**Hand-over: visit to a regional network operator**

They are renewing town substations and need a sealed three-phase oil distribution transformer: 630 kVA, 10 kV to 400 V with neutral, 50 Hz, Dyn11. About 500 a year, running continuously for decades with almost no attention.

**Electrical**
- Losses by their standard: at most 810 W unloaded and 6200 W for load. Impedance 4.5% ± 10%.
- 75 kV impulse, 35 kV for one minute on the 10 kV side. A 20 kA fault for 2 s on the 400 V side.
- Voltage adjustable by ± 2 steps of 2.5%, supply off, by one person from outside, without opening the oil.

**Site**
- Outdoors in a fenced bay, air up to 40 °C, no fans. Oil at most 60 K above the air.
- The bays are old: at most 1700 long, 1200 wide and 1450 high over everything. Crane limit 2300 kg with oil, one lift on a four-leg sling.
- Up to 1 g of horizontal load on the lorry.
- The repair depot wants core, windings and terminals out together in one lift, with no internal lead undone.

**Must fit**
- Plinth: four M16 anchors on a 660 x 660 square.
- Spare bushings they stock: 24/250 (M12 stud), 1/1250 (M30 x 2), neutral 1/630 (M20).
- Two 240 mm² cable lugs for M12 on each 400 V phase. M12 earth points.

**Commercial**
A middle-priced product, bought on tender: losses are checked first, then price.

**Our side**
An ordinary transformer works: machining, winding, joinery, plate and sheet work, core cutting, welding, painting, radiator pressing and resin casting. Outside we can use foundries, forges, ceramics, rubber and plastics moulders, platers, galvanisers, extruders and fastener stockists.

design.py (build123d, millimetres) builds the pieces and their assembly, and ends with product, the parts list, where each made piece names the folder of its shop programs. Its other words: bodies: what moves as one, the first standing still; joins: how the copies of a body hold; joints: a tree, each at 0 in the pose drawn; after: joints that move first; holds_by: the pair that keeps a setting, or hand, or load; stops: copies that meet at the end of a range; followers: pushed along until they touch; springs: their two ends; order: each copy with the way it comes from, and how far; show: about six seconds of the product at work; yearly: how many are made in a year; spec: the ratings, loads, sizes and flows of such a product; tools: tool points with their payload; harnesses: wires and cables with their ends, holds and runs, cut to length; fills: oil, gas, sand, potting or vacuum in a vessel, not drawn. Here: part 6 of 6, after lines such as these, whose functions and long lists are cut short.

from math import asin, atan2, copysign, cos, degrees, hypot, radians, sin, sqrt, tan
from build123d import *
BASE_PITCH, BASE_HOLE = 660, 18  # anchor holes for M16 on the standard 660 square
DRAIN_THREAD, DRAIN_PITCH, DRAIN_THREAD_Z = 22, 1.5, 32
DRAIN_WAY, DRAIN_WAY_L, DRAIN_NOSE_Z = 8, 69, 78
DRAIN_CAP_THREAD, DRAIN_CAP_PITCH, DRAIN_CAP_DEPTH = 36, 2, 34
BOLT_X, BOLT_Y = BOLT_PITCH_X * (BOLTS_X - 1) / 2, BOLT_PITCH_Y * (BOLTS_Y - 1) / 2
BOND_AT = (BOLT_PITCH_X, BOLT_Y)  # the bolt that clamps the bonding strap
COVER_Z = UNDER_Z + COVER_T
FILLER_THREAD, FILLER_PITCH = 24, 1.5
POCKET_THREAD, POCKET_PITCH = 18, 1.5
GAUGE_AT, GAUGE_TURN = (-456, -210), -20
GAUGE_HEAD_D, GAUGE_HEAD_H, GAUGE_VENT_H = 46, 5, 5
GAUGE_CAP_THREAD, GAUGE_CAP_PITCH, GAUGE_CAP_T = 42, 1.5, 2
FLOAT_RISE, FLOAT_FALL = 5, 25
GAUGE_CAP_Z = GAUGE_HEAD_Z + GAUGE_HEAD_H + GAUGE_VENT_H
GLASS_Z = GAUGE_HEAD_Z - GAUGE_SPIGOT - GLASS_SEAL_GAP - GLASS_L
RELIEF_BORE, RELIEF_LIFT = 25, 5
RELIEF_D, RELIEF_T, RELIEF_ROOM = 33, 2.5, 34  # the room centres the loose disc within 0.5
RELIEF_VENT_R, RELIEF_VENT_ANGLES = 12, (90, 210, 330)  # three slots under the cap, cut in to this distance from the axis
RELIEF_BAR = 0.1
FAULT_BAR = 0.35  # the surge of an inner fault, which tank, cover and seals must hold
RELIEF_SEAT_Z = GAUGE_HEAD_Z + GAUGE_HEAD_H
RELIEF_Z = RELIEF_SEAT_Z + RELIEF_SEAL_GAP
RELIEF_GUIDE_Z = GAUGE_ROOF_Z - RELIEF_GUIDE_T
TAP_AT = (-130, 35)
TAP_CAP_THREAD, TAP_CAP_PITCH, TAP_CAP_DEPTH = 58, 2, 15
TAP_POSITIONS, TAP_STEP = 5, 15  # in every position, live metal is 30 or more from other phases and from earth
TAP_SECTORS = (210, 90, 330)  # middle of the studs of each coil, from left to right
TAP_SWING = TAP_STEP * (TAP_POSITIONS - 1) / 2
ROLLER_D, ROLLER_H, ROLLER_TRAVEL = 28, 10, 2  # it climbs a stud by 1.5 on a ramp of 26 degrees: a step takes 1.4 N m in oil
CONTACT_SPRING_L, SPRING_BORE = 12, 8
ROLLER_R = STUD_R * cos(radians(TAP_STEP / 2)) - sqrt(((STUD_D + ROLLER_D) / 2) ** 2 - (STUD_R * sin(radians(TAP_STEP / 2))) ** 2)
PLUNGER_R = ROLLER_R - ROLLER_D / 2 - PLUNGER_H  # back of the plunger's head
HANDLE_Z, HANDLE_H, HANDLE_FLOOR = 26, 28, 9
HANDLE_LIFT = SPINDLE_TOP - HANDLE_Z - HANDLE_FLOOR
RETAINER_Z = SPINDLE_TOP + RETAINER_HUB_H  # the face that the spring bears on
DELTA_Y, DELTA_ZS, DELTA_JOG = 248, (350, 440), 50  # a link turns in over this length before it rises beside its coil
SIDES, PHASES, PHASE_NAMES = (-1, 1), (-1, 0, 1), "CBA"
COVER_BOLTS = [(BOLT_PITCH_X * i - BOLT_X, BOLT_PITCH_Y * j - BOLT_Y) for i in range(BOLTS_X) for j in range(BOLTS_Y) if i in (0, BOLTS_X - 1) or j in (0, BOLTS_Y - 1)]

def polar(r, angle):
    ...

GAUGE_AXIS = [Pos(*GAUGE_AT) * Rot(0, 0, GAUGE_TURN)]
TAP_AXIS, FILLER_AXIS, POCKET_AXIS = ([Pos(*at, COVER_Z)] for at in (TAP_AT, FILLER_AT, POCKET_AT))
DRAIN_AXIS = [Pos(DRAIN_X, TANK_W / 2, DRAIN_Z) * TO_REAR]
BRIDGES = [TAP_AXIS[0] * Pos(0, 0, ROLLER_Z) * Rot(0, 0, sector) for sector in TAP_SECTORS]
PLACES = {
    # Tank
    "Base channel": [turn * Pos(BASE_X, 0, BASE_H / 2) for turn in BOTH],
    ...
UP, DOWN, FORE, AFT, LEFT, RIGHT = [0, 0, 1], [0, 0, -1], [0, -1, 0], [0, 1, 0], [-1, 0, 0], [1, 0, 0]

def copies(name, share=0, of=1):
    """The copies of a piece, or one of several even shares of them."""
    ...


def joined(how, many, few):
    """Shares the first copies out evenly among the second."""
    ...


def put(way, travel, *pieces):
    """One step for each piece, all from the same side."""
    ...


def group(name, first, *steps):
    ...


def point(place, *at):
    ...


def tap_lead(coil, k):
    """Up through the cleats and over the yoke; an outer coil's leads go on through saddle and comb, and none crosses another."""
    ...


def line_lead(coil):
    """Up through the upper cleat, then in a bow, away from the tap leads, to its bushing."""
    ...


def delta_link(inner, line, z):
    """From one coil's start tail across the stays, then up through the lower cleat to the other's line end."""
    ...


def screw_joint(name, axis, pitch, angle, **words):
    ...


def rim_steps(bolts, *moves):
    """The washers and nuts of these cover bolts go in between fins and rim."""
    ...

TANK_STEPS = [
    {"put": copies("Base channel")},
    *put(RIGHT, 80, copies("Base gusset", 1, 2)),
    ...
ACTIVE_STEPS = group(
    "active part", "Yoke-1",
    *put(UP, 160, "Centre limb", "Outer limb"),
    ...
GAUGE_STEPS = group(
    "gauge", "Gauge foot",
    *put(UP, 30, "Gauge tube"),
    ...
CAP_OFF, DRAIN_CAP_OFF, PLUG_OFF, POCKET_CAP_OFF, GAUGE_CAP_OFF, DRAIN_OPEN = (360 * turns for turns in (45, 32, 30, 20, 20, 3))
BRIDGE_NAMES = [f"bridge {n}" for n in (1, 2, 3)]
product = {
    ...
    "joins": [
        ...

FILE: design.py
        # Gauge: one TIG weld, and oil-proof epoxy
        ["Gauge foot-1", "Gauge tube-1", "weld"],
        *joined("glue", ["Window bezel-1", "Float guide-1"], "Gauge tube"),
        *joined("glue", ["Float-1", "Blue flag-1", "Red flag-1"], "Float rod"),
        ["Relief seal-1", "Gauge head-1", "glue"],
        # Drain valve: the stop ring springs into its groove
        ["Drain stop ring-1", "Drain body-1", "snap"],
        # Tap switch; the inserts are knurled, and pressed in cold
        ["Cross pin-1", "Tap spindle-1", "press"],
        ["Lock pin-1", "Tap handle-1", "press"],
        *joined("press", "Thread insert", "Tap base"),
    ],
    "joints": [
        screw_joint("tap cap", TAP_AXIS, TAP_CAP_PITCH, CAP_OFF, comes_out=True),
        {"name": "tap", "type": "hinge", "on": "frame", "moves": "tap rotor", "at": [*TAP_AT, COVER_Z], "axis": UP, "range": [-TAP_SWING, TAP_SWING],
         "after": {"tap cap": CAP_OFF, "handle lift": HANDLE_LIFT}, "holds_by": ["Lock pin-1", "Index plate-1"]},
        {"name": "handle lift", "type": "slide", "on": "tap rotor", "moves": "tap handle", "at": [*TAP_AT, COVER_Z + HANDLE_Z], "axis": UP, "range": [0, HANDLE_LIFT],
         "after": {"tap cap": CAP_OFF}},
        *[{"name": name, "type": "slide", "on": "tap rotor", "moves": name, "at": list(point(bridge, ROLLER_R, 0, 0)), "axis": [*polar(1, sector), 0], "range": [-ROLLER_TRAVEL, 0]}
          for name, bridge, sector in zip(BRIDGE_NAMES, BRIDGES, TAP_SECTORS)],
        {"name": "oil level", "type": "slide", "on": "frame", "moves": "float", "at": [*GAUGE_AT, GLASS_Z], "axis": UP, "range": [-FLOAT_FALL, FLOAT_RISE], "holds_by": "load"},
        {"name": "relief", "type": "slide", "on": "frame", "moves": "relief disc", "at": [*GAUGE_AT, RELIEF_Z], "axis": UP, "range": [0, RELIEF_LIFT], "holds_by": "load"},
        screw_joint("drain cap", DRAIN_AXIS, DRAIN_CAP_PITCH, DRAIN_CAP_OFF, comes_out=True),
        screw_joint("drain valve", DRAIN_AXIS, DRAIN_PITCH, DRAIN_OPEN, after={"drain cap": DRAIN_CAP_OFF}),
        screw_joint("filler plug", FILLER_AXIS, FILLER_PITCH, PLUG_OFF, comes_out=True),
        screw_joint("pocket cap", POCKET_AXIS, POCKET_PITCH, POCKET_CAP_OFF, comes_out=True),
        screw_joint("gauge cap", PLACES["Gauge cap"], GAUGE_CAP_PITCH, GAUGE_CAP_OFF, comes_out=True),
    ],
    "stops": [
        *[{"joint": "tap", "at": s * TAP_SWING, "between": ["Tap rotor-1", "Tap base-1"]} for s in SIDES],
        {"joint": "handle lift", "at": 0, "between": ["Tap handle-1", "Tap spindle-1"]},
        {"joint": "handle lift", "at": HANDLE_LIFT, "between": ["Tap handle-1", "Handle retainer-1"]},
        {"joint": "oil level", "at": -FLOAT_FALL, "between": ["Blue flag-1", "Float guide-1"]},
        {"joint": "oil level", "at": FLOAT_RISE, "between": ["Float-1", "Float guide-1"]},
        {"joint": "relief", "at": 0, "between": ["Relief disc-1", "Relief seal-1"]},
        {"joint": "relief", "at": RELIEF_LIFT, "between": ["Relief disc-1", "Relief guide-1"]},
        {"joint": "drain valve", "at": 0, "between": ["Drain spindle-1", "Drain body-1"]},
        {"joint": "drain valve", "at": DRAIN_OPEN, "between": ["Drain spindle-1", "Drain stop ring-1"]},
    ],
    "followers": [{"joint": name, "between": [f"Contact roller-{c + 1}", *copies("Tap stud", c, 3)], "toward": 1} for c, name in enumerate(BRIDGE_NAMES)],
    "springs": [
        {"copy": "Handle spring-1", "from": ["tap handle", [*TAP_AT, COVER_Z + HANDLE_Z + HANDLE_FLOOR]], "to": ["tap rotor", [*TAP_AT, COVER_Z + RETAINER_Z]]},
        {"copy": "Relief spring-1", "from": ["relief disc", [*GAUGE_AT, RELIEF_Z + RELIEF_T]], "to": ["frame", [*GAUGE_AT, RELIEF_GUIDE_Z]]},
        *[{"copy": f"Contact spring-{c + 1}", "from": ["tap rotor", list(point(bridge, PLUNGER_R - CONTACT_SPRING_L, 0, 0))], "to": [BRIDGE_NAMES[c], list(point(bridge, PLUNGER_R, 0, 0))]}
          for c, bridge in enumerate(BRIDGES)],
    ],
    # Supply: the 10 kV network, 36.4 A, through fuses outside, on the three HV stems (phases C, B, A from the left).
    # Line leads A, B, C, 16 mm2, sleeved: the line end of each HV coil, which is the top of the outer layer, to an M12 lug on its stem.
    # Delta links, 16 mm2, sleeved: inner end of A to line end of B, of B to C, of C to A. All coils are wound in one hand, so a is in phase with A - B: Dyn11.
    # Tap leads 2 to 7 of each phase, 10 mm2: from the outer layer, which spans 1 kV, to M6 lugs on the switch's studs, two of which a roller bridges.
    # Output: 400 V, 909 A, by a 40 x 10 bar and a laminated link from each LV coil's finish to its stem; the starts meet on the star bar and the neutral stem.
    # Earth: core, earth strip, clamps, hangers, cover, bonding strap, tank, earth bosses. There is no motor, heater, fan or sensor.
    # No lead crosses a joint or leaves the active part, which lifts out with the cover as it is wired.
    # The terminals are bare: the site fences the unit and brings its own cables, and taps are changed with the supply off.
    "harnesses": [
        *[line_lead(c) for c in range(3)],
        delta_link(2, 1, DELTA_ZS[0]),
        delta_link(1, 0, DELTA_ZS[0]),
        delta_link(0, 2, DELTA_ZS[1]),
        *[tap_lead(c, k) for c in range(3) for k in range(TAP_POSITIONS + 1)],
    ],

    # The open cut edges of pan, channels, rim and cover, which are too large to tumble, are broken 0.5 by hand as the seams are dressed; this has no step
    # Tank, cover and clamps are painted once welded, core and coils are dried before the cover goes on, and the oil goes in under vacuum; these have no steps
    "order": [
        *TANK_STEPS,
        group("drain valve", "Drain spindle", *put(FORE, 30, "Drain O-ring")),
        *put(AFT, 80, "@drain valve", "Drain stop ring", "Drain cap O-ring", "Drain cap", "Earth washer-1", "Earth washer-2", "Earth bolt"),
        *put(UP, 950, "Foot cushion"),
        *put(UP, 30, "Cover gasket"),
        ACTIVE_STEPS,
        *put(UP, 950, "@active part"),
        *put(AFT, 40, "Bonding nut-2", "Bonding washer-2", "Bonding strap", "Bonding washer-1", "Bonding nut-1"),
        *put(UP, 60, copies("Cover washer", 0, 2), "Cover bolt"),
        *rim_steps([BOND_AT], [40, 0, 0], [0, 300, 0]),
        *[step for s in SIDES for step in rim_steps([(x, y) for x, y in COVER_BOLTS if y == s * BOLT_Y and (x, y) != BOND_AT], [0, 300 * s, 0])],
        *[step for s in SIDES for step in rim_steps([(x, y) for x, y in COVER_BOLTS if x == s * BOLT_X and abs(y) < BOLT_Y], [300 * s, 0, 0])],
        GAUGE_STEPS,
        group("filler plug", "Filler plug", *put(DOWN, 30, "Filler O-ring")),
        *put(UP, 80, "Gauge gasket", "@gauge", "@filler plug", "Pocket cap", "Tap cap"),
    ],
    "show": [
        {"move": {"tap cap": CAP_OFF, "drain cap": DRAIN_CAP_OFF, "pocket cap": POCKET_CAP_OFF}, "seconds": 0.9},
        {"move": {"handle lift": HANDLE_LIFT}, "seconds": 0.3},
        {"move": {"tap": TAP_SWING}, "seconds": 0.6},
        {"move": {"tap": -TAP_SWING}, "seconds": 1},
        {"move": {"tap": 0}, "seconds": 0.6},
        {"move": {"handle lift": 0, "drain valve": DRAIN_OPEN}, "seconds": 0.4},
        {"move": {"oil level": -FLOAT_FALL}, "seconds": 0.5},
        {"move": {"drain valve": 0, "filler plug": PLUG_OFF}, "seconds": 0.6},
        {"move": {"filler plug": 0, "gauge cap": GAUGE_CAP_OFF}, "seconds": 0.5},
        {"move": {"oil level": 0}, "seconds": 0.5},
        {"move": {"tap cap": 0, "drain cap": 0, "gauge cap": 0, "pocket cap": 0}, "seconds": 0.9},
        {"move": {"relief": RELIEF_LIFT}, "seconds": 0.2},
        {"move": {"relief": 0}, "seconds": 0.2},
    ],
    # Filled up into the gauge and shut; then 12 litres are drawn off at 20 C, which takes most of the oil's head off the fins.
    # They give 3 litres a kPa: the 4.5% swell of full load brings 0.01 bar, and an overload's 10% brings 0.07.
    "fills": [{"in": "Tank pan-1", "of": "mineral oil", "litres": 340}],
    "spec": {
        "size": [1530, 1062, 1310],
        "grams": 2000000,
        "volts": 10000, "amps": 36.4, "hz": 50, "ka": 0.81, "bil_kv": 75, "watts_lost": 7010, "cooling": "ONAN", "ip": "IP00",
        "mates": [["HV porcelain-2", "bushing 24/250"], ["LV porcelain-2", "bushing 1/1250"], ["Neutral porcelain-1", "bushing 1/630"], ["HV stem-2", "stud M12"],
                  ["LV insert-1", "tank hole 1/1250"], ["LV insert-1", "tank hole 1/630"], ["Cover-1", "tank hole 24/250"], ["Cable bolt-2", "stud M12"],
                  ["Earth boss-1", "M12"], ["Base channel-1", f"holes {BASE_PITCH}"]],
        # Three lugs of the four carry the whole weight; a hand's full torque on the tap handle
        "loads": [{"in": "Tank pan-1", "bar": FAULT_BAR}, *[{"on": lug, "newtons": 6800, "way": UP} for lug in copies("Lifting lug")], {"joint": "tap", "newton_metres": 5}],
        "flows": [
            {"of": "mineral oil", "bar": FAULT_BAR, "in": list(point(DRAIN_AXIS[0], 0, 0, -2)), "out": list(point(DRAIN_AXIS[0], 0, 0, DRAIN_NOSE_Z - 4)),
             "open": {"drain cap": DRAIN_CAP_OFF, "drain valve": DRAIN_OPEN}, "shut": {"drain valve": 0}, "bore": 4},
            {"of": "air", "bar": RELIEF_BAR, "in": [*GAUGE_AT, RELIEF_SEAT_Z - 3], "out": list(point(GAUGE_AXIS[0], *polar(19, RELIEF_VENT_ANGLES[0]), GAUGE_CAP_Z - GAUGE_VENT_H / 2)),
             "open": {"relief": RELIEF_LIFT}, "shut": {"relief": 0}, "bore": 4},
        ],
        "swap": {"pull": UP, "grip": "Lifting lug-1", "live": False, "tools": True},  # by all four lugs, with slings at most 30 degrees off the vertical
    },
}
